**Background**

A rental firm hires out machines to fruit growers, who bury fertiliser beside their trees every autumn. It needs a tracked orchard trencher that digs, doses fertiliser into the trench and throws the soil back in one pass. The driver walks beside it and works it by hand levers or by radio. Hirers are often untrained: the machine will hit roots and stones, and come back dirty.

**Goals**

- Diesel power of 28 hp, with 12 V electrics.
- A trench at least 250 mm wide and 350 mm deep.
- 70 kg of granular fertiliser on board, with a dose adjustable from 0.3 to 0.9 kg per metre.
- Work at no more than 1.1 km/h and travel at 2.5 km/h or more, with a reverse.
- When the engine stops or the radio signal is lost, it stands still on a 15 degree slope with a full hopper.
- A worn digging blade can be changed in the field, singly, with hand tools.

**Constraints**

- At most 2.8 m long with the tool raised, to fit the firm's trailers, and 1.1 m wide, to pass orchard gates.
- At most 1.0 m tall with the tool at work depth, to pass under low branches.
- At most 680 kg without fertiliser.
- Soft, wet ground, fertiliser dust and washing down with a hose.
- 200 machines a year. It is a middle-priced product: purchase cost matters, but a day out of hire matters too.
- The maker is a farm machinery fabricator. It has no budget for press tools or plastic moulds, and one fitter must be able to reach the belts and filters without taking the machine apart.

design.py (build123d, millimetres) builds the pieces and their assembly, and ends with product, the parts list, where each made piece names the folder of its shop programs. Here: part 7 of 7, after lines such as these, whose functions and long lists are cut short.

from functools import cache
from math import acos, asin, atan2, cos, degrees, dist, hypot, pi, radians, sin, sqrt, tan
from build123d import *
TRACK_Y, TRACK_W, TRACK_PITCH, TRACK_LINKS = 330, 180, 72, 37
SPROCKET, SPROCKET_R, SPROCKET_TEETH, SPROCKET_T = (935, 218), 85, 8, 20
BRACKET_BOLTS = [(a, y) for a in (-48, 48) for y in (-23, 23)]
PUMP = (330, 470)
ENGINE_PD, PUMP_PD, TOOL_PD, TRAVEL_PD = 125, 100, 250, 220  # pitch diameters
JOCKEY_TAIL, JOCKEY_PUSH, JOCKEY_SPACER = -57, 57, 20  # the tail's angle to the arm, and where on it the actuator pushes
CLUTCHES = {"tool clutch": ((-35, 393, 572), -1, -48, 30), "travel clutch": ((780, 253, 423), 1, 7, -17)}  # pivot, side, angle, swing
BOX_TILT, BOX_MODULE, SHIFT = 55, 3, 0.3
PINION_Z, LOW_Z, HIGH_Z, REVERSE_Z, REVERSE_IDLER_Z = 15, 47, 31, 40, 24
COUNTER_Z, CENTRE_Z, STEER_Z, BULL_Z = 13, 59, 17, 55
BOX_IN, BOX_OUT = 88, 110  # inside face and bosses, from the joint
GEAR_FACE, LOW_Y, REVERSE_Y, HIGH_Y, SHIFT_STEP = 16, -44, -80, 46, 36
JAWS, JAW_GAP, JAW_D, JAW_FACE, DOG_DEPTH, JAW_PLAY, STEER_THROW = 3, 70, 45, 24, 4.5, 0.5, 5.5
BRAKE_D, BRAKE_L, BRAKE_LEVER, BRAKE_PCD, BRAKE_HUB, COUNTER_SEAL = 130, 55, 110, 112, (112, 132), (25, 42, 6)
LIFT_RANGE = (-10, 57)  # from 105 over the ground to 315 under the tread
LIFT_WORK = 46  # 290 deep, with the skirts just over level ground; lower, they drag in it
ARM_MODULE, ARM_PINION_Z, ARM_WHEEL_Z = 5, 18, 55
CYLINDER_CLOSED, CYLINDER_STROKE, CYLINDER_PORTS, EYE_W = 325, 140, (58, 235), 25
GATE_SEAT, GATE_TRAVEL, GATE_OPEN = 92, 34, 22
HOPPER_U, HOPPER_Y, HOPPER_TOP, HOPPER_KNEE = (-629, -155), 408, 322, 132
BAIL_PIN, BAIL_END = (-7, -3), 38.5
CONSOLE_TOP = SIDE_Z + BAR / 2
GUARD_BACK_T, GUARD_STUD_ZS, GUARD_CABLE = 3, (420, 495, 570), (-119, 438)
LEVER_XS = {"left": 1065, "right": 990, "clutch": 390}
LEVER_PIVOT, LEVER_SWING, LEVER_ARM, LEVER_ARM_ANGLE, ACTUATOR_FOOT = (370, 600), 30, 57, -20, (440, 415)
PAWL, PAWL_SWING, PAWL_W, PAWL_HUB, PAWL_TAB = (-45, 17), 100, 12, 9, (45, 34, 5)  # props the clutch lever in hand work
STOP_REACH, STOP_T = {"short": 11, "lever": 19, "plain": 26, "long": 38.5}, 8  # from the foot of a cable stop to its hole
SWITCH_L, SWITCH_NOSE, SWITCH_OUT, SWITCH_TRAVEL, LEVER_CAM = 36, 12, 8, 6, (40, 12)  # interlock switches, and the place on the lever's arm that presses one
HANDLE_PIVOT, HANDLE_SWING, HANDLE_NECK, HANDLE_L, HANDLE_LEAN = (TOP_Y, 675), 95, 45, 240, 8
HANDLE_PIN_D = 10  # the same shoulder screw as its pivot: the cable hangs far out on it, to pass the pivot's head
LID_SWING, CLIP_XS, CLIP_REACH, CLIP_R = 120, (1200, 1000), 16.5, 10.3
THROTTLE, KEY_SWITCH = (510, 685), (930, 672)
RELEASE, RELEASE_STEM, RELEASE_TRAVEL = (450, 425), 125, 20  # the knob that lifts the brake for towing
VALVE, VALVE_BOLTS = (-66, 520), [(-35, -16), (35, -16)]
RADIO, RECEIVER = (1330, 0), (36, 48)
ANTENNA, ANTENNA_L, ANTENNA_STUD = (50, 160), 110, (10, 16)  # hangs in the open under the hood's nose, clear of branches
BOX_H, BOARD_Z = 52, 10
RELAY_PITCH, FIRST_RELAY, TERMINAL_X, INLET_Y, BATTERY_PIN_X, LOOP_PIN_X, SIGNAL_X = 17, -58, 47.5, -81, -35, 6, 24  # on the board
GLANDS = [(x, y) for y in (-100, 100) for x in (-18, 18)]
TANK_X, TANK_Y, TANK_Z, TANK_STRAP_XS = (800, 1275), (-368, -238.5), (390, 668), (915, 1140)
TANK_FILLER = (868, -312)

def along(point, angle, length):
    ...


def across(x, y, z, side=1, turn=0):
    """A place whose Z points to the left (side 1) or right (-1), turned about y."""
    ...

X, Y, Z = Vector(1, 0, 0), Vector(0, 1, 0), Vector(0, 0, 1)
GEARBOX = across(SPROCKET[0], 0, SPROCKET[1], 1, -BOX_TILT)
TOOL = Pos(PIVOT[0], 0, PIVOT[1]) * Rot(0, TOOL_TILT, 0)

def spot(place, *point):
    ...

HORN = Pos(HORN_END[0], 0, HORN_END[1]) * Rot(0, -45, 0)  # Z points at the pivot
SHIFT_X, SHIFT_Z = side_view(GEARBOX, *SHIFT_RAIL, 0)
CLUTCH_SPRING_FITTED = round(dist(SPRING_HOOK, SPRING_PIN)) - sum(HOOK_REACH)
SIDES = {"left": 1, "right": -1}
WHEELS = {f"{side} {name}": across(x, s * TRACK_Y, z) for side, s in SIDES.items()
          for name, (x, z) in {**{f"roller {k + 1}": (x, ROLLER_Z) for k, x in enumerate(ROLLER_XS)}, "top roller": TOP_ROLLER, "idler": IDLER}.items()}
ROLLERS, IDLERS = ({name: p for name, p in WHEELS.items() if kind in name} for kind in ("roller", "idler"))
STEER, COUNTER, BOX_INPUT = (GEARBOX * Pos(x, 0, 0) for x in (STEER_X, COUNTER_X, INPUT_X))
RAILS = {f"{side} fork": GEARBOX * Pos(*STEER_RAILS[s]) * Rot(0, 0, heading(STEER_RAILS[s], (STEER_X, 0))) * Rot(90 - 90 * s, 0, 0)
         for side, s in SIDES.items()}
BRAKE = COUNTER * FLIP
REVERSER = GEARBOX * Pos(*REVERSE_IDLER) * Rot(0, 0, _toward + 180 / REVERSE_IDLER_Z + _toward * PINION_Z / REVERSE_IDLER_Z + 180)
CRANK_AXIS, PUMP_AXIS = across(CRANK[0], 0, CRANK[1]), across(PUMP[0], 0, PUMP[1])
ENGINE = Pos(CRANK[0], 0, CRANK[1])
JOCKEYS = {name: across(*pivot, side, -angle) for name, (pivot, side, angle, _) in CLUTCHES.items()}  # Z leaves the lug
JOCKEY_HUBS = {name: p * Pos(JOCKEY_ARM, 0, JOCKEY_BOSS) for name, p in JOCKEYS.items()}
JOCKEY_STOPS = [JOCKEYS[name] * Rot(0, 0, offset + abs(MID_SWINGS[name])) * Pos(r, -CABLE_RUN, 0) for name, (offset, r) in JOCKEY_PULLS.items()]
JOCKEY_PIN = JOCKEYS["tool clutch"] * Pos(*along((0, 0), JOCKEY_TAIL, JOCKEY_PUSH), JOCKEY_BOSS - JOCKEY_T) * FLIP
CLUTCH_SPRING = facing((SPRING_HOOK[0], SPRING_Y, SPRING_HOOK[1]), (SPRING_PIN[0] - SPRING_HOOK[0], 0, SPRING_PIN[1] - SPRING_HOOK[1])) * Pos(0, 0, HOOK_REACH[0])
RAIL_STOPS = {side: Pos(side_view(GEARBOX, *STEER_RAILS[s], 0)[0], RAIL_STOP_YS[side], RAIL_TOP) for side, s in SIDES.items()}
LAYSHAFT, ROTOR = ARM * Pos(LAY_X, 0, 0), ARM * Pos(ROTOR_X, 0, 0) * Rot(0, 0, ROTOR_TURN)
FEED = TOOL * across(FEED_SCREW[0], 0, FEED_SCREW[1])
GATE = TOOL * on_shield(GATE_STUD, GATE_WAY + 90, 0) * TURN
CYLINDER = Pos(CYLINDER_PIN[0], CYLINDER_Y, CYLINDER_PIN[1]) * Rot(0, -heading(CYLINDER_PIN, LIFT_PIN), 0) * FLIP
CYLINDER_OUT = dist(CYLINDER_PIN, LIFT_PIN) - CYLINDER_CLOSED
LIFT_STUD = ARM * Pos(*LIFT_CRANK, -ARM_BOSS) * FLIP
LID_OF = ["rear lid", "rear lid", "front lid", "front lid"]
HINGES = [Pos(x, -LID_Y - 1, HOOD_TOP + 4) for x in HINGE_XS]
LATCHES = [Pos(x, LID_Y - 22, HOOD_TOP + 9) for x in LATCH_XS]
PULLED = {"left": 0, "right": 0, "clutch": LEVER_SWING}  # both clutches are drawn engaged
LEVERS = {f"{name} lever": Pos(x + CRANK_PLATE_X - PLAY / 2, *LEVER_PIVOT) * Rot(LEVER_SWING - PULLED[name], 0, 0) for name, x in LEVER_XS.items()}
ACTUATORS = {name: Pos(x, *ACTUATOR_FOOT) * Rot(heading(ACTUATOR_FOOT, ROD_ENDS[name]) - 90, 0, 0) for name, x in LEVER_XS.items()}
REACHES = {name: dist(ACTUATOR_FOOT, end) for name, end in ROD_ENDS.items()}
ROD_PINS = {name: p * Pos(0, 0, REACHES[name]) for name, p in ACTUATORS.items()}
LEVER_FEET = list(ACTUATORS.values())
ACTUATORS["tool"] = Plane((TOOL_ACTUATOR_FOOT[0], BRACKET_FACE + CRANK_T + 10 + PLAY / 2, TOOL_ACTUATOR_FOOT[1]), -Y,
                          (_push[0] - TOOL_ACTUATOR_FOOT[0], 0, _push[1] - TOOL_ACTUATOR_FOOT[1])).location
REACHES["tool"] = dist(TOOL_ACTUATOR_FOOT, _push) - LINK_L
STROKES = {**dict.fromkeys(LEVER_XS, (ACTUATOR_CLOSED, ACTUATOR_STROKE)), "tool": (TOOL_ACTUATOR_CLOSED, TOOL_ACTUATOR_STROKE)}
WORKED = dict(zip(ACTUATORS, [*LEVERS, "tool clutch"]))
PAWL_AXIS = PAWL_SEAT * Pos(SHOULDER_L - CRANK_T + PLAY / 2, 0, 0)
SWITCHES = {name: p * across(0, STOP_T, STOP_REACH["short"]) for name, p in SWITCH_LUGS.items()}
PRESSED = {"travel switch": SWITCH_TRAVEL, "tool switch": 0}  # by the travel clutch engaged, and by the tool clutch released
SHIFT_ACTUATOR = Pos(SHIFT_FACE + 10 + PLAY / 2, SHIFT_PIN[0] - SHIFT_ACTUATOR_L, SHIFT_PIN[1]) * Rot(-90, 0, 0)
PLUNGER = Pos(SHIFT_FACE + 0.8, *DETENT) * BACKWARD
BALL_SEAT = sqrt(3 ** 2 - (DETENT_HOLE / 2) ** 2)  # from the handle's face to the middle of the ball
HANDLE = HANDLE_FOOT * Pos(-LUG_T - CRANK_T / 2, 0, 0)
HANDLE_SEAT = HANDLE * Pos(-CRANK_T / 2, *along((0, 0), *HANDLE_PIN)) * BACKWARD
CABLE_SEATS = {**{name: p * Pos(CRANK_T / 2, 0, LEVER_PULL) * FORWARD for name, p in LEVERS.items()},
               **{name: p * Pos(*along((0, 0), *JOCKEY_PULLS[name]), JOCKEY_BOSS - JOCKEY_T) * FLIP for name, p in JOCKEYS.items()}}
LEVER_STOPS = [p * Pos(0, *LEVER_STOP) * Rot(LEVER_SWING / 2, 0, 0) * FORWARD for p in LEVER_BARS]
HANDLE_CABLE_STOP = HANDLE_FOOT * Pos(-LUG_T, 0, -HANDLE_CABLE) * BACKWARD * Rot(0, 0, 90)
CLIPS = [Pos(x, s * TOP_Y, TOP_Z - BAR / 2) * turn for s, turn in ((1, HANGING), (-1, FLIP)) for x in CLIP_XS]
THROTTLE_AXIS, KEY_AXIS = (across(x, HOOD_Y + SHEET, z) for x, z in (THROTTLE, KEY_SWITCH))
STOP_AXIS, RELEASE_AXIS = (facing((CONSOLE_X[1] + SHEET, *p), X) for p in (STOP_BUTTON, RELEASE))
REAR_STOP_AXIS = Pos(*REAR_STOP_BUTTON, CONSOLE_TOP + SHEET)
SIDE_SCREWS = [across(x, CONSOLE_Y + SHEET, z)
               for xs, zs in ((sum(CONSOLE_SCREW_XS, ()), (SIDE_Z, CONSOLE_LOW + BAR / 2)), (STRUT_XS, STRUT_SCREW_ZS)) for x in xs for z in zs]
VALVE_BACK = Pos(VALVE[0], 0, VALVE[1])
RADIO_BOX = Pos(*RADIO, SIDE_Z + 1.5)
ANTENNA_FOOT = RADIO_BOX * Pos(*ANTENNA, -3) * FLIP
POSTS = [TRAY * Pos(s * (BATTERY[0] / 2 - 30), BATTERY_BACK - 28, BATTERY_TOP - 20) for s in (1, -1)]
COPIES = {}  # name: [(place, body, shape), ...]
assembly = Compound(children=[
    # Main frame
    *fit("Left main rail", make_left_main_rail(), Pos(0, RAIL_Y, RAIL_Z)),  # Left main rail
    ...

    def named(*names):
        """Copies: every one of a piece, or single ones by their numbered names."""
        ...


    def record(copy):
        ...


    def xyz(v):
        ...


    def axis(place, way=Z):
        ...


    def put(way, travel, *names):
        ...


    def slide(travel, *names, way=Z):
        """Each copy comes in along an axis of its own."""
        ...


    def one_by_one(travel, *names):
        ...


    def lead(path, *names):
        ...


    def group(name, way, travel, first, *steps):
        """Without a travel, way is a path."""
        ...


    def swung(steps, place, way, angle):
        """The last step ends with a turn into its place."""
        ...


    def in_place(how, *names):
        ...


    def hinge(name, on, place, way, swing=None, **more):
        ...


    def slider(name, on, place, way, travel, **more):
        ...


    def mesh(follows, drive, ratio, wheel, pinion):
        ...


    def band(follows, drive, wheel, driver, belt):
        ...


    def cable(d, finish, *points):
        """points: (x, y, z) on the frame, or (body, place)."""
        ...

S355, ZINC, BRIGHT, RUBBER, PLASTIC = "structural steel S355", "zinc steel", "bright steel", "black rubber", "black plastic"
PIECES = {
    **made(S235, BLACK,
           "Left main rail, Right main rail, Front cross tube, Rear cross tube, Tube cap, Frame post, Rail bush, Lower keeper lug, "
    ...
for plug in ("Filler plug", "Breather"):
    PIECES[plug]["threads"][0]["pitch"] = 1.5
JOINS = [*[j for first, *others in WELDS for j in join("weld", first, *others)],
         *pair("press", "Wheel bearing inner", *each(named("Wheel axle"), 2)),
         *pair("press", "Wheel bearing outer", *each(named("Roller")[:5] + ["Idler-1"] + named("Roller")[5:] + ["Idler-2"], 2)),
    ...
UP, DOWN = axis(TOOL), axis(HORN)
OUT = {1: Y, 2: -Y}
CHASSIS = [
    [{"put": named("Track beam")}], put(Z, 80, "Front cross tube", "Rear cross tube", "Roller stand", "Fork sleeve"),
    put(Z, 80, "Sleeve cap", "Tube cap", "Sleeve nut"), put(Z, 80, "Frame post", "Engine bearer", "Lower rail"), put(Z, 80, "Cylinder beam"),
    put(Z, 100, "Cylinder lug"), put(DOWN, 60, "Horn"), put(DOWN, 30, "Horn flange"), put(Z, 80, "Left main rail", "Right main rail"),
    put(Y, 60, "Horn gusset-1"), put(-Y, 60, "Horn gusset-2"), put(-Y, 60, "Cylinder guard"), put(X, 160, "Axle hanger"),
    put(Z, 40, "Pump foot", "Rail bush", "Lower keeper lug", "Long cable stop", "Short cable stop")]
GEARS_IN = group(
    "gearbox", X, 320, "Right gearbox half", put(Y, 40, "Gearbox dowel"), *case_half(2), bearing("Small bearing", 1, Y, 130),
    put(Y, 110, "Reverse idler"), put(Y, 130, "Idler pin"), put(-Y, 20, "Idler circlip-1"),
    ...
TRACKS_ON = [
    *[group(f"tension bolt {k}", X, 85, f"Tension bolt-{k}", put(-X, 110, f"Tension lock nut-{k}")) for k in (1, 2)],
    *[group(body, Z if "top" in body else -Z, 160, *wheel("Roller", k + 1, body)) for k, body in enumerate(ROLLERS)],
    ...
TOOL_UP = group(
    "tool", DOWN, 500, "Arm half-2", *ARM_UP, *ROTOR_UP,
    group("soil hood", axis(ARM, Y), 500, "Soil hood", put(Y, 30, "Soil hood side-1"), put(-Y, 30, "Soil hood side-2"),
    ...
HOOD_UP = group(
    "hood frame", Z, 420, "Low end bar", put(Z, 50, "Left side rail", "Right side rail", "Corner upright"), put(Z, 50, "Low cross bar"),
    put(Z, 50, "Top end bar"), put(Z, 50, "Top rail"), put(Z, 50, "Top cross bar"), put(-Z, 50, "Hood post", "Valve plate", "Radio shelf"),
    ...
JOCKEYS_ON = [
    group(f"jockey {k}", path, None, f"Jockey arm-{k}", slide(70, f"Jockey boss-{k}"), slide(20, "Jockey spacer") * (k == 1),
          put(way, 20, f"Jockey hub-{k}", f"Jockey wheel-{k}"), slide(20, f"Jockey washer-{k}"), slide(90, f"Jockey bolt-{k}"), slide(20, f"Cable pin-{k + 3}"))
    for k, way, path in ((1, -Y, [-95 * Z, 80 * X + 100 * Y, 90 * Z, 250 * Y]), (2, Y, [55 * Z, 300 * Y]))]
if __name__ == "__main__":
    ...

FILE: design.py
    CONTROLS_ON = [
        swung(JOCKEYS_ON[0], JOCKEYS["tool clutch"], -Y, 10), JOCKEYS_ON[1],
        lead([-80 * Y, 90 * X, 200 * Z], "Jockey pivot-1"),
        group("tool actuator", [-12 * Z, 55 * Y, 95 * X, 250 * Z], None, "Spring link", put(axis(ACTUATORS["tool"], -Z), 20, "Tool actuator", "Tool actuator rod")),
        lead([70 * Y, 60 * X, 200 * Z], "Actuator rod pin-5"),
        lead([30 * X + 20 * Z, -4 * Y, 180 * Z], "Clutch spring"), slide(34, "Cable pin-6"),
        slide(80, "Jockey pivot-2"), in_place("wound", "Pump belt", "Tool belt", "Travel belt"),  # endless: they go on from the left, over the free ends of the pulleys
        slide(25, "Keeper pin", way=-Z), slide(20, "Lever spacer"),
        *[group(f"lever {k}", [25 * X, 260 * Z] if k == 3 else [16 * X, 40 * Z, -8 * X, 220 * Z], None, f"Lever crank-{k}",
                slide(30, f"Lever stalk-{k}"), slide(20, f"Cable pin-{k}"),
                put(X, 30, f"Actuator-{k}", f"Actuator rod-{k}"), slide(34, f"Actuator rod pin-{k}"))
          for k in (1, 2, 3)],
        lead([10 * X, -30 * Y, 150 * Z], *named("Idler circlip")[1:]),
        group("shift handle", X, 8, "Shift handle", put(Z, 30, "Shift stalk")), slide(30, "Shift bolt"),
        put(X, 30, "Plunger", "Plunger ball"), lead([-3 * Y, 130 * Z], "Shift actuator", "Shift actuator rod"),
        one_by_one(34, "Actuator base pin", "Actuator rod pin-4"),
        *[put(axis(place, -Z), 25, f"Interlock switch-{k}", f"Switch plunger-{k}") for k, place in enumerate(SWITCHES.values(), 1)]]
    COVERS_ON = [
        lead([-5 * X, 220 * Z], "Rear plate"), put(X, 20, "Front plate"), slide(20, "End plate screw", "Skirt screw-1"), put(-X, 100, "Tail pipe"),
        slide(20, "Pipe bolt"), group("console corner", Y, 140, "Console rear side", put(Z, 20, *named("Console lug")[-2:])),
        put(Y, 280, "Console front side"), slide(20, *named("Console side screw")[:len(SIDE_SCREWS)]),
        slide(60, "Stop button-1"), put(X, 60, "Release bush", "Release knob"), slide(60, "Panel nut-2", "Panel nut-4", way=-Z),
        group("belt guard", Y, 160, "Belt guard rim", put(Y, 20, "Belt guard face")),
        slide(20, "Guard bolt"), lead([14 * X, -30 * Y, 300 * Z], *named("Guard nut")[:3]),
        put(Z, 160, "Console rear top", "Console front top"), slide(20, "Console top screw"),
        slide(20, *named("Tab bolt")[5:]), slide(60, "Stop button-2"), slide(50, "Panel nut-3", way=-Z), put(Z, 60, "Clutch pawl"),
        lead([35 * X, -60 * Z, 40 * X + 110 * Y, -190 * Z, 200 * Y], "Lever pivot-1"),
        lead([-2 * Z, 300 * Y], "Belt apron"), slide(20, *named("Console side screw")[len(SIDE_SCREWS):]),
        group("tool handle", -X, 30, "Handle crank", put(Y, 30, "Handle stalk"), slide(20, "Lever pivot-3")),
        lead([-60 * X, 200 * Z], "Handle spring"), lead([-60 * X, 200 * Z], "Lever pivot-2"),
        slide(70, "Grip"), slide(30, "Ball knob"), put(Y, 40, "Throttle base", "Throttle lever"),
        slide(100, "Throttle nut"), lead([-110 * Y, 160 * Z], "Key plate"), slide(20, *named("Tab bolt")[1:5]), slide(60, "Key switch"),
        slide(100, "Panel nut-1", way=-Z), put(Z, 20, "Rear lid", "Front lid"),
        *[put(Z, 20, f"Hinge leaf-{k}", f"Lid leaf-{k}") for k in range(1, 5)],
        *[lead([2 * Y, 20 * Z], f"Latch base-{k}", f"Latch lever-{k}", f"Latch bail-{k}") for k in range(1, 5)]]
    FITTINGS_ON = [
        put(-Y, 200, "Air cleaner"), slide(30, "Cleaner bolt"), put(-Y, 100, "Battery tray"), slide(45, "Tray bolt"), put(Z, 60, "Battery"),
        lead([20 * Z, 185 * X], "Battery strap"), lead([25 * Z, 75 * Y, 450 * Z], "Battery bolt-1"), slide(25, "Battery bolt-2"),
        slide(15, "Battery nut"), lead([22 * Z, -200 * Y], "Plus clamp", "Minus clamp"), put(-Y, 30, "Rear roof bracket", "Front roof bracket"),
        slide(25, "Bracket bolt"), put(-Y, 230, "Battery roof"), slide(20, "Roof screw"), lead([-40 * Z, -200 * Y], "Roof nut"),
        put(-Y, 30, "Tank cradle"), slide(25, "Cradle bolt"), put(-Y, 150, "Fuel tank"), put(-Y, 150, "Tank strap"), put(Z, 30, "Fuel cap"),
        slide(25, "Strap top bolt", "Strap foot bolt"), slide(20, "Strap nut"), put(-Y, 40, "Starting handle"), slide(25, "Holder screw")]
    ORDER = [*CHASSIS, GEARS_IN, put(X, 120, "Hanger shim"), slide(30, "Hanger bolt"), *TRACKS_ON, put(Y, 20, "Pump bracket"),
             slide(20, *named("Lever washer")[:2]), slide(30, *named("Flange bolt")[4:]), put(-Y, 70, "Pump", "Pump shaft"), slide(25, "Pump bolt"),
             put(Z, 300, "Engine", "Crankshaft"),
             *[lead([45 * Z, aside, 500 * Z], f"Engine {part}-{k}") for k, aside in enumerate((Vector(-60, -30), Vector(-60, 25), 35 * X, 35 * X), 1)
               for part in ("washer", "bolt")],
             slide(20, "Crank key", way=X), put(Y, 140, "Engine pulley"), slide(20, "Crank washer"), slide(40, "Crank bolt"),
             slide(20, "Small key-1", way=X), put(Y, 40, "Pump pulley"), slide(20, "Pump washer-1"), slide(20, "Pump end bolt-1"),
             put(Y, 90, "Travel pulley"), put(Z, 200, "Silencer"), slide(30, "Silencer bolt"), TOOL_UP,
             *[lead([30 * DOWN, 300 * axis(HORN, X) * (1 if a > 0 else -1) * s], copy)
               for copy, (s, a) in zip(named("Pivot bolt"), [(s, a) for s in (1, -1) for a, _ in BRACKET_BOLTS])],
             put(-Y, 60, "Cylinder pin"), slide(20, "Pin circlip-1"), HOOD_UP,
             *[lead([50 * Z, *([90 * X] if k > 3 else []), 48 * OUT[1 + k % 2], 400 * Z], copy) for k, copy in enumerate(named("Foot rail bolt")[:-1])],
             lead([100 * Y, -150 * X, 400 * Y], "Belt guard back"), slide(20, *named("Guard nut")[3:]),
             put(Y, 100, "Pulley spacer"), slide(20, "Pulley key", way=X), put(Y, 100, "Tool pulley"), slide(20, *named("End washer")[:-2]), slide(40, "End bolt"),
             *CONTROLS_ON, *FITTINGS_ON, *COVERS_ON, put(-Y, 40, "Snorkel"), slide(25, "Snorkel bolt"),
             in_place("threaded", "Intake hose", "Hose clip")]

    REDUCTION = COUNTER_Z / CENTRE_Z * STEER_Z / BULL_Z
    ADVANCE = ENGINE_PD / TRAVEL_PD * PINION_Z / LOW_Z * REDUCTION * SPROCKET_TEETH * TRACK_PITCH  # mm for each turn of the engine, in low gear
    JOINTS = [
        hinge("crankshaft", "frame", CRANK_AXIS, -Y), hinge("pump", "frame", PUMP_AXIS, -Y), hinge("input shaft", "frame", BOX_INPUT, -Y),
        hinge("countershaft", "frame", COUNTER, -Y), hinge("reverse idler", "frame", REVERSER, -Y), hinge("steering shaft", "frame", STEER, -Y),
        slider("cluster", "input shaft", BOX_INPUT, Y, [-SHIFT_STEP, SHIFT_STEP]),
        slider("shift", "frame", across(SHIFT_X, 0, SHIFT_Z), Y, [-SHIFT_STEP, SHIFT_STEP]),
        *[joint for side, s in SIDES.items()
          for joint in (hinge(f"{side} track", "frame", GEARBOX, Y), slider(f"{side} dogs", "steering shaft", STEER, s * Y, [0, STEER_THROW]),
                        slider(f"{side} fork", "frame", RAILS[f"{side} fork"], s * Y, [0, STEER_THROW]))],
        *[hinge(name, "frame", place, Y) for name, place in WHEELS.items()], hinge("lift", "frame", TOOL, -Y, list(LIFT_RANGE)),
        hinge("cylinder", "frame", CYLINDER, Y),
        slider("cylinder rod", "cylinder", CYLINDER, axis(CYLINDER, X), [-CYLINDER_OUT, CYLINDER_STROKE - CYLINDER_OUT]),
        hinge("tool shaft", "lift", TOOL, -Y), hinge("layshaft", "lift", LAYSHAFT, Y), hinge("rotor", "lift", ROTOR, Y),
        hinge("feed screw", "lift", FEED, Y),
        slider("gate", "lift", GATE, axis(GATE, X), [GATE_OPEN - GATE_TRAVEL, GATE_OPEN], holds_by=["Gate nut-1", "Gate-1"]),
        *[joint for name, (_, side, _, swing) in CLUTCHES.items()
          for joint in (hinge(name, "frame", JOCKEYS[name], side * Y, [0, abs(swing)]),
                        hinge(name.replace("clutch", "jockey"), name, JOCKEY_HUBS[name], Y))],
        *[hinge(f"{name} lever", "frame", LEVERS[f"{name} lever"], -X, [-turn, LEVER_SWING - turn]) for name, turn in PULLED.items()],
        *[joint for (name, place), (closed, stroke) in zip(ACTUATORS.items(), STROKES.values())
          for joint in (hinge(f"{name} actuator", "frame", place, axis(place, X)),
                        slider(f"{name} actuator rod", f"{name} actuator", place, axis(place),
                               [closed - REACHES[name], closed + stroke - REACHES[name]]))],
        hinge("pawl", "frame", PAWL_AXIS, -X, [0, PAWL_SWING], holds_by="hand"),
        *[slider(name, "frame", place, axis(place), [PRESSED[name] - SWITCH_TRAVEL, PRESSED[name]]) for name, place in SWITCHES.items()],
        slider("brake release", "frame", RELEASE_AXIS, X, [0, RELEASE_TRAVEL], holds_by=["Release bush-1", "Release knob-1"]),
        slider("detent", "frame", PLUNGER, X, [0, 3 - BALL_SEAT + 0.1]),
        hinge("tool handle", "frame", HANDLE, X, [0, HANDLE_SWING], holds_by=["Handle spring-1", "Handle crank-1"]),
        hinge("throttle", "frame", THROTTLE_AXIS, -Y, [0, 45], holds_by=["Throttle base-1", "Throttle lever-1"]),
        hinge("valve lever", "frame", VALVE_BACK, X, [-10, 10], holds_by=["Valve-1", "Valve lever-1"]),
        *[hinge(lid, "frame", HINGES[k], X, [0, LID_SWING], holds_by="hand", after={f"latch {k + 1}": 110, f"latch {k + 2}": 110})
          for lid, k in (("rear lid", 0), ("front lid", 2))],
        *[joint for k, (lid, place) in enumerate(zip(LID_OF, LATCHES), 1)
          for joint in (hinge(f"latch {k}", lid, place, -X, [0, 110], holds_by=[f"Latch bail-{k}", f"Latch catch-{k}"]),
                        hinge(f"bail {k}", f"latch {k}", place * Pos(0, *BAIL_PIN), X, [0, 100]))]]
    GLAND = [spot(RADIO_BOX, x, 1.16 * y, 32) for x, y in GLANDS]
    INLET = [spot(RADIO_BOX, x, 0.85 * y, 32) for x, y in GLANDS]
    ROWS = {"left": (-1, 0.5), "right": (-1, 2.5), "clutch": (1, 0.5), "tool": (1, 2.5), "raise": (-1, 4.15), "lower": (-1, 5.15), "run": (1, 4.15)}
    TERMINALS = {"battery": (BATTERY_PIN_X + 4.8, INLET_Y), "loop": (LOOP_PIN_X + 4.8, INLET_Y), "signal": (SIGNAL_X - 5, -INLET_Y),
                 **{name: (side * TERMINAL_X, FIRST_RELAY + row * RELAY_PITCH) for name, (side, row) in ROWS.items()}}
    LEAD = {name: [spot(RADIO_BOX, x, y, BOARD_Z + 10), spot(RADIO_BOX, 0.9 * x, 0.8 * y, BOARD_Z + 27)] for name, (x, y) in TERMINALS.items()}
    SOLENOID = spot(ENGINE, 50, -20, 215)
    PORTS = [CYLINDER * Pos(x, 0, 40) for x in CYLINDER_PORTS]
    HOSE_LOOP = [(-103, -5, 385), (-122, -5, 320), (-110, 0, 255), (-55, 10, 217), (10, 17, 230), (46, 13, 287), (32, -7, 350), (-17, -37, 386), (-76, -65, 392)]
    LEFT_RUN, RIGHT_RUN = ([spot(clip, 0, CLIP_REACH, CLIP_R) + dx * X for clip, dx in zip(clips, (25, -25))] for clips in (CLIPS[:2], CLIPS[2:]))  # through the clips
    TO_CONSOLE = [INLET[2], GLAND[2], (1312, 160, 640), (1300, 175, 575), (1238, 205, 545), (1230, 260, 540), (1226, 330, 560), (1190, 400, 560)]
    TO_ENGINE = [INLET[0], GLAND[0], (1305, -160, 655), (1275, -188, 695), *RIGHT_RUN, (850, -185, 690)]
    TO_BATTERY = [*LEAD["battery"], INLET[1], GLAND[1], (1340, -165, 660), (1290, -190, 700), *RIGHT_RUN, (720, -188, 690), (600, -188, 600)]
    ALONG_CONSOLE = [(1120, 440, 565), (930, 445, 565), (520, 445, 565)]
    SWITCH_ENDS = [[spot(place, 0, 0, -SWITCH_L - run) for run in (18, 0)] for place in SWITCHES.values()]

    def through(stop, kind, *runs):
        """Points on the axis of a cable stop."""
        return [spot(stop, 0, run, STOP_REACH[kind]) for run in runs]

    def eye(body, stop):
        """On the shoulder of a cable pin, in line with its stop."""
        place, d = (HANDLE_SEAT, HANDLE_PIN_D) if body == "tool handle" else (CABLE_SEATS[body], 8)
        seat, way = place.position, axis(place)
        middle = seat + way * way.dot(stop - seat)
        return body, middle + d / 2 * (stop - middle).normalized()

    CLUTCH_STOPS = [through(stop, "long", -35, 0) for stop in JOCKEY_STOPS]
    STOPS = [through(stop, "lever", 0, -25) for stop in LEVER_STOPS] + [through(HANDLE_CABLE_STOP, "plain", 0, 70)]
    CABLES = [
          # the ties that bundle them along the frame are left out
        cable(11, "red rubber", spot(POSTS[0], 0, 44, 8), spot(POSTS[0], 8, 70, 10), (600, -185, 570), (690, -150, 640), SOLENOID - 40 * Y, SOLENOID),
        cable(11, RUBBER, spot(POSTS[1], 0, 44, 8), spot(POSTS[1], 5, 70, 6), (265, -160, 525), (275, -130, 500), (275, -105, 495)),
        cable(6, "red rubber", *TO_BATTERY, spot(POSTS[0], 30, 66, 18), spot(POSTS[0], 19, 44, 16)),
        cable(6, RUBBER, *TO_BATTERY, (480, -180, 578), spot(POSTS[1], 25, 72, 22), spot(POSTS[1], 4, 44, 10)),
        cable(5, RUBBER, *LEAD["run"], *TO_ENGINE, (640, -195, 560), (500, -200, 500), (435, -200, 475), (435, -175, 470)),
        *[cable(5, RUBBER, *LEAD[coil], *TO_ENGINE, (640, -192, 585), (300, -188, 582), (20, -172, 572), (-30, -130, 560), *way)
          for coil, way in (("raise", [(-91, -125, 535), (-91, -95, 526)]),
                            ("lower", [(-35, 0, 565), (-35, 115, 560), (-91, 120, 535), (-91, 95, 526)]))],
        cable(6, RUBBER, *LEAD["loop"], INLET[3], GLAND[3], (1345, 165, 660), (1290, 190, 700), *LEFT_RUN, (945, 150, 690),
              (KEY_SWITCH[0], 160, KEY_SWITCH[1]), spot(KEY_AXIS, 0, 0, -48)),
        cable(4, RUBBER, *LEAD["signal"], INLET[3], GLAND[3], (1345, 165, 660), (1290, 190, 700), *LEFT_RUN, (950, 145, 690),
              (KEY_SWITCH[0] + 5, 160, KEY_SWITCH[1]), spot(KEY_AXIS, 5, 0, -48)),
        cable(5, RUBBER, spot(KEY_AXIS, -4, 0, -48), (920, 160, 665), (890, 165, 600), (870, 215, 572), (820, 245, 580), (560, 245, 580), (430, 300, 575),
              (385, 345, 520), *SWITCH_ENDS[0]),
        cable(5, RUBBER, *SWITCH_ENDS[0][::-1], (345, 365, 505), (295, 340, 560), (190, 318, 612), (85, 322, 618), *SWITCH_ENDS[1][1:]),
        cable(5, RUBBER, *SWITCH_ENDS[1][1:], (70, 320, 616), (130, 260, 590), (220, 215, 580), (330, 150, 600), (420, 120, 700), (640, 110, 715),
              (745, 30, 715), (745, -50, 700), SOLENOID + Vector(14, -35, 10), SOLENOID + Vector(10, 0, 8)),
        cable(6, RUBBER, *LEAD["loop"], *TO_CONSOLE, (1172, 415, 535), (1180, 420, 520), spot(STOP_AXIS, 0, 0, -48)),
        cable(6, RUBBER, spot(STOP_AXIS, 0, 4, -48), (1175, 425, 530), *ALONG_CONSOLE, (200, 445, 560), spot(REAR_STOP_AXIS, 15, 0, -72),
              spot(REAR_STOP_AXIS, 0, 0, -48)),
        cable(5, RUBBER, *LEAD["run"], *TO_CONSOLE, *ALONG_CONSOLE, (430, 350, 545), (385, 350, 510), *SWITCH_ENDS[0]),
        cable(5, RUBBER, *SWITCH_ENDS[0][::-1], (390, 345, 515), (440, 300, 565), (560, 245, 572), (820, 240, 570), (900, 180, 570), (960, 110, 590),
              (985, -120, 585), (1040, -140, 510), spot(BRAKE, BRAKE_D / 2 + 20, 20, BOX_OUT + 35), spot(BRAKE, BRAKE_D / 2 - 3, 20, BOX_OUT + 35)),
        *[cable(size, RUBBER, *LEAD[name], INLET[0], GLAND[0], (1295, -150, 680), (1262, -110, 705), (1255, 5, 708), (1238, 28, 705),
                spot(SHIFT_ACTUATOR, 0, -38, 102) + 20 * Y, spot(SHIFT_ACTUATOR, 0, -38, 102))
          for name, size in (("run", 5), ("signal", 3))],
        *[cable(5, RUBBER, *LEAD[name], *TO_CONSOLE, (1120, 395, 546), (p.position.X + 25, 385, 546),
                (f"{name} actuator", p * Pos(0, -38, 125)), (f"{name} actuator", p * Pos(0, -38, 102)))
          for name, p in zip(LEVER_XS, LEVER_FEET)],
        cable(5, RUBBER, *LEAD["tool"], *TO_CONSOLE, *ALONG_CONSOLE, (300, 440, 520), (145, 430, 479), (110, 405, 479),
              ("tool actuator", ACTUATORS["tool"] * Pos(-5, -38, 122)), ("tool actuator", ACTUATORS["tool"] * Pos(0, -38, 102))),
        cable(2.8, RUBBER, spot(RADIO_BOX, *RECEIVER, BOARD_Z + 11.6), spot(RADIO_BOX, 25, 70, 34), INLET[3], GLAND[3], (1358, 145, 658),
              *[spot(ANTENNA_FOOT, 0, 0, -ANTENNA_STUD[1] - run) for run in (20, 0)]),  # the antenna's coaxial lead
        # Pull cables. Each sheath ends in an M8 adjuster in its stop, and each wire in an eye with a spring link: that takes up the
        # overtravel, lets the jaws find their slots and sets the belts' tension. Adjusters, eyes and links are left out
        # The steering cables have a 1 x 19 wire of 3, the others one of 2
        *[cable(6, RUBBER, eye(f"{side} lever", stop[0]), *stop, *way, *through(RAIL_STOPS[side], kind, 35 * s, 0),
                (f"{side} fork", RAILS[f"{side} fork"] * Pos(0, 0, 132)))
          for (side, s), stop, kind, way in zip(SIDES.items(), STOPS, ("long", "short"),
                                                ([(1057, 245, 566), (1050, 246, 515), (1018, 290, 450), (970, 290, 408)],
                                                 [(983, 255, 580), (975, 200, 560), (965, 110, 575), (965, -120, 575), (1000, -190, 520),
                                                  (1035, -200, 420), (1040, -220, 378), (1020, -270, 370), (970, -292, 370), (925, -268, 371)]))],
        cable(5, RUBBER, eye("clutch lever", STOPS[2][0]), *STOPS[2], (392, 260, 578), (440, 252, 560), (600, 255, 560), (700, 265, 577),
              (785, 288, 572), *CLUTCH_STOPS[1], eye("travel clutch", CLUTCH_STOPS[1][1])),
        cable(5, RUBBER, eye("tool handle", STOPS[3][0]), *STOPS[3], (-122, 185, 455), *[(GUARD_CABLE[0], y, GUARD_CABLE[1]) for y in (220, 250, 310)],
              (-140, 348, 452), (-170, 354, 482), (-174, 354, 518), *CLUTCH_STOPS[0], eye("tool clutch", CLUTCH_STOPS[0][1])),
        cable(5, RUBBER, spot(RELEASE_AXIS, 0, 0, -40), (1180, 448, 425), (1165, 420, 415), (1195, 392, 395), (1234, 365, 385), (1238, 250, 385),
              (1245, 0, 385), (1225, -170, 390), (1185, -200, 395), spot(BRAKE, *along((0, 0), -BOX_TILT, BRAKE_LEVER - 5), BOX_OUT + BRAKE_L + 10),
              spot(BRAKE, *along((0, 0), -BOX_TILT, BRAKE_LEVER - 5), BOX_OUT + BRAKE_L - 10)),
        cable(5, RUBBER, spot(THROTTLE_AXIS, 0, 0, -12), (THROTTLE[0] + 10, 170, 690), (660, 130, 700), (760, 0, 705), (700, -150, 690),
              (600, -195, 590), (530, -195, 540), (530, -178, 535)),
        cable(10, RUBBER, (TANK_X[0] + 60, TANK_FILLER[1], TANK_Z[0] - 12), (TANK_X[0] + 58, TANK_FILLER[1], 360), (790, -275, 372), (700, -250, 410),
              (560, -200, 420), (455, -192, 412), (435, -160, 420), (435, -160, 448)),
        cable(22, RUBBER, (200, 155, 660), (205, 185, 655), (210, 183, 590), (225, 172, 500), (265, 170, PUMP[1]), (PUMP[0] - 34, 170, PUMP[1])),
        cable(16, RUBBER, (PUMP[0], 170, PUMP[1] - 44), (PUMP[0], 170, 400), (280, 160, 385), (100, 140, 410), (-40, 100, 420), (-91, 25, 450),
              (VALVE[0] - 25, 25, VALVE[1] - 28)),
        cable(16, RUBBER, (VALVE[0] - 15, 0, VALVE[1] + 28), (-79, 6, 566), (-78, 50, 574), (-66, 95, 580), (-33, 128, 591), (12, 140, 602),
              (40, 140, 608), (44, 140, CONSOLE_TOP)),  # the return has an elbow union at each end
        # The cylinder's hoses are DN6 to EN 857, on elbow unions; the one to the rod end hangs in a loop, since its port swings
        *[cable(14, RUBBER, (VALVE[0] - 25, y, VALVE[1] - 28), (-91, y, 455), *way, ("cylinder", port * Pos(0, 0, 25)), ("cylinder", port))
          for y, way, port in zip((-30, -5), ([(-40, -70, 420)], HOSE_LOOP), PORTS)]]
    BODIES = {"frame": []}
    for copy in named(*COPIES):
        BODIES.setdefault(record(copy)[1], []).append(copy)

    product = {
        "name": "Tracked orchard trencher and fertiliser applicator",
        "yearly": 200,
        "pieces": PIECES,
        "bodies": BODIES,
        "joins": JOINS,
        "joints": JOINTS,
        "loops": [{"between": ["cylinder rod", "lift"], "at": xyz(LIFT_STUD), "axis": [0, 1, 0]},
                  *[{"between": [f"{name} actuator rod", f"{name} lever"], "at": xyz(pin), "axis": [1, 0, 0]} for name, pin in ROD_PINS.items()],
                  {"between": ["tool actuator rod", "tool clutch"], "at": xyz(JOCKEY_PIN * Pos(0, 0, JOCKEY_SPACER + 10)), "axis": [0, 1, 0]}],
        "stops": [*[{"joint": "tool handle", "at": angle, "between": ["Handle crank-1", "Stop pin-1"]} for angle in (0, HANDLE_SWING)],
                  *[{"joint": "pawl", "at": angle, "between": ["Clutch pawl-1", rest]}
                    for angle, rest in ((0, "Console rear top-1"), (PAWL_SWING, "Lever crank-3"))],
                  *[{"joint": lid, "at": LID_SWING, "between": [f"Lid leaf-{k}", f"Hinge leaf-{k}"]}
                    for lid, k in (("rear lid", 1), ("front lid", 3))]],

        "couples": [
            band("pump", "crankshaft", "Pump pulley-1", "Engine pulley-1", "Pump belt-1"),
            band("input shaft", "crankshaft", "Travel pulley-1", "Engine pulley-1", "Travel belt-1"),
            band("tool shaft", "crankshaft", "Tool pulley-1", "Engine pulley-1", "Tool belt-1"),
            mesh("countershaft", "input shaft", -PINION_Z / LOW_Z, "Low gear-1", "Sliding cluster-1"),
            mesh("reverse idler", "countershaft", -REVERSE_Z / REVERSE_IDLER_Z, "Reverse idler-1", "Reverse gear-1"),
            mesh("steering shaft", "countershaft", -COUNTER_Z / CENTRE_Z, "Centre gear-1", "Countershaft-1"),
            *[mesh(f"{side} track", "steering shaft", STEER_Z / BULL_Z, f"Bull gear-{k}", f"Steering pinion-{k}") for k, side in enumerate(SIDES, 1)],
            mesh("layshaft", "tool shaft", ARM_PINION_Z / ARM_WHEEL_Z, "Arm wheel-1", "Arm pinion-1"),
            band("rotor", "layshaft", "Rotor sprocket-1", "Lay sprocket-1", "Arm chain-1"),
            band("feed screw", "layshaft", "Feed wheel-1", "Feed pinion-1", "Feed chain-1"),
            *[band(body, f"{body.split()[0]} track", wheel, f"Sprocket-{k}", f"Track-{k}")
              for body, wheel in zip([*ROLLERS, *IDLERS], named("Roller", "Idler")) for k in [1 if "left" in body else 2]],
            *[{"follows": f"{side} fork", "drive": f"{side} lever", "ratio": STEER_THROW / LEVER_SWING, "cable": True} for side in SIDES],
            *[mesh(f"{side} dogs", f"{side} fork", 1, f"Steering pinion-{k}", f"Steering fork-{k}") for k, side in enumerate(SIDES, 1)],
            mesh("cluster", "shift", 1, "Sliding cluster-1", "Shift fork-1"),
            {"follows": "travel clutch", "drive": "clutch lever", "ratio": CLUTCHES["travel clutch"][3] / LEVER_SWING, "cable": True},
            {"follows": "tool clutch", "drive": "tool handle", "ratio": CLUTCHES["tool clutch"][3] / HANDLE_SWING, "cable": True}],
        "followers": [*[{"joint": f"bail {k}", "between": [f"Latch bail-{k}", f"Latch catch-{k}", f"{lid.capitalize()}-1"], "toward": -1}
                        for k, lid in enumerate(LID_OF, 1)],
                      {"joint": "detent", "between": ["Plunger ball-1", "Shift handle-1"], "toward": -1},
                      *[{"joint": name, "between": [f"Switch plunger-{k}", cam], "toward": 1}
                        for k, (name, cam) in enumerate(zip(SWITCHES, ("Lever crank-3", "Jockey arm-1")), 1)]],
        "springs": [*[{"copy": f"Return spring-{k}", "from": ["frame", xyz(place * Pos(0, 0, -BOX_OUT))], "to": [body, xyz(place * Pos(0, 0, -160))]}
                      for k, (body, place) in enumerate(RAILS.items(), 1)],
                    {"copy": "Clutch spring-1", "from": ["tool clutch", xyz(CLUTCH_SPRING)],
                     "to": ["frame", xyz(CLUTCH_SPRING * Pos(0, 0, CLUTCH_SPRING_FITTED))]}],
        "drives": [
            {"joint": "crankshaft", "by": ["Engine-1", "Crankshaft-1"], "rated": 89, "peak": 100, "speed": 13200},
            {"joint": "lift", "by": ["Cylinder barrel-1", "Cylinder rod-1"], "rated": 1700, "peak": 1700, "speed": 27, "brake": True},
            {"joint": "shift", "by": ["Shift actuator-1", "Shift actuator rod-1"], "rated": 250, "peak": 300, "speed": 20},
            *[{"joint": joint, "by": by, "rated": 42, "peak": 50, "speed": 14, "brake": True}
              for joint, *by in zip(WORKED.values(), named("Actuator", "Tool actuator"), named("Actuator rod", "Tool actuator rod"))]],
        "tools": [{"on": "Hopper ring-1", "at": xyz(TOOL * Pos(sum(HOPPER_U) / 2, 0, HOPPER_KNEE + 40)), "payload_kg": 70}],
        "rolls": {"along": [1, 0, 0], "wheels": []},
        "digs": BODIES["rotor"] + named("Arm half", "Arm bolt", "Arm nut", "Arm dowel", "Arm chain", "Rotor bearing cup", "Bearing shim",
                                        "Rotor seal", "Centre share", "Ear bolt", "Chute back", "Chute side", "Chute floor"),
        # Supply: battery 12 V 80 Ah and the engine's 25 A generator; the starter takes 250 A straight from the battery.
        # +12 V: 40 A fuse on the plus clamp -> 30 A fuse on the board -> relay contacts, and -> key switch -> both stop buttons -> relay coils and 7805.
        # +5 V, 30 mA, from the 7805 -> receiver -> ULN2803 -> relays: two for each of the four actuators (4 A each), one for each valve coil (2.5 A),
        # and a run relay (6 A) for the engine's stop solenoid (1.5 A), the shift servo (2 A) and, through the travel clutch's switch, the brake (2.5 A).
        # The receiver's pulse sets the shift servo to one of its five places; without a pulse it is limp. With the key at "hand" the run relay stays in.
        # A stop button, the key or a lost signal drops every relay: the engine stops, the brake falls in, and the actuators run back and let both clutches go.
        # The key's start contact reaches the starter's relay through both interlock switches, so only with both clutches out. No axis has an encoder.
        "cables": CABLES,
        "order": [step for steps in ORDER for step in steps],
        "show": [{"move": {f"{name} lever": LEVER_SWING - 2 * turn for name, turn in PULLED.items()}, "seconds": 0.5},
                 {"move": {name: 0 for name in LEVERS}, "seconds": 0.5},
                 *[{"move": {"lift": lift, "crankshaft": 360 * turns, "roll": round(turns * ADVANCE, 1)}, "seconds": seconds, "steady": True}
                   for lift, turns, seconds in ((LIFT_WORK, 18, 1.8), (LIFT_WORK, 40, 2.2), (0, 52, 1.2))]],
        "carries": [{"on": named("Hopper left wall", "Hopper right wall", "Hopper rear wall", "Hopper front wall"), "newtons": 700}],  # a hopper full of fertiliser
        "spec": {"size": [2490, 1000, None], "grams": 680000, "volts": 12,
                 "work": [{"drive": "cylinder rod", "by": "fluid", "out": "lift", "travel": LIFT_RANGE[1] - LIFT_RANGE[0], "newtons": 1200000,
                           "rated": 19600}],
                 # The rotor takes the engine's whole torque; a track slips on the soil at 400 N m, and its gears are sized for that
                 "loads": [{"joint": "rotor", "newton_metres": 650}, *[{"joint": f"{side} track", "newton_metres": 400} for side in SIDES]]}}
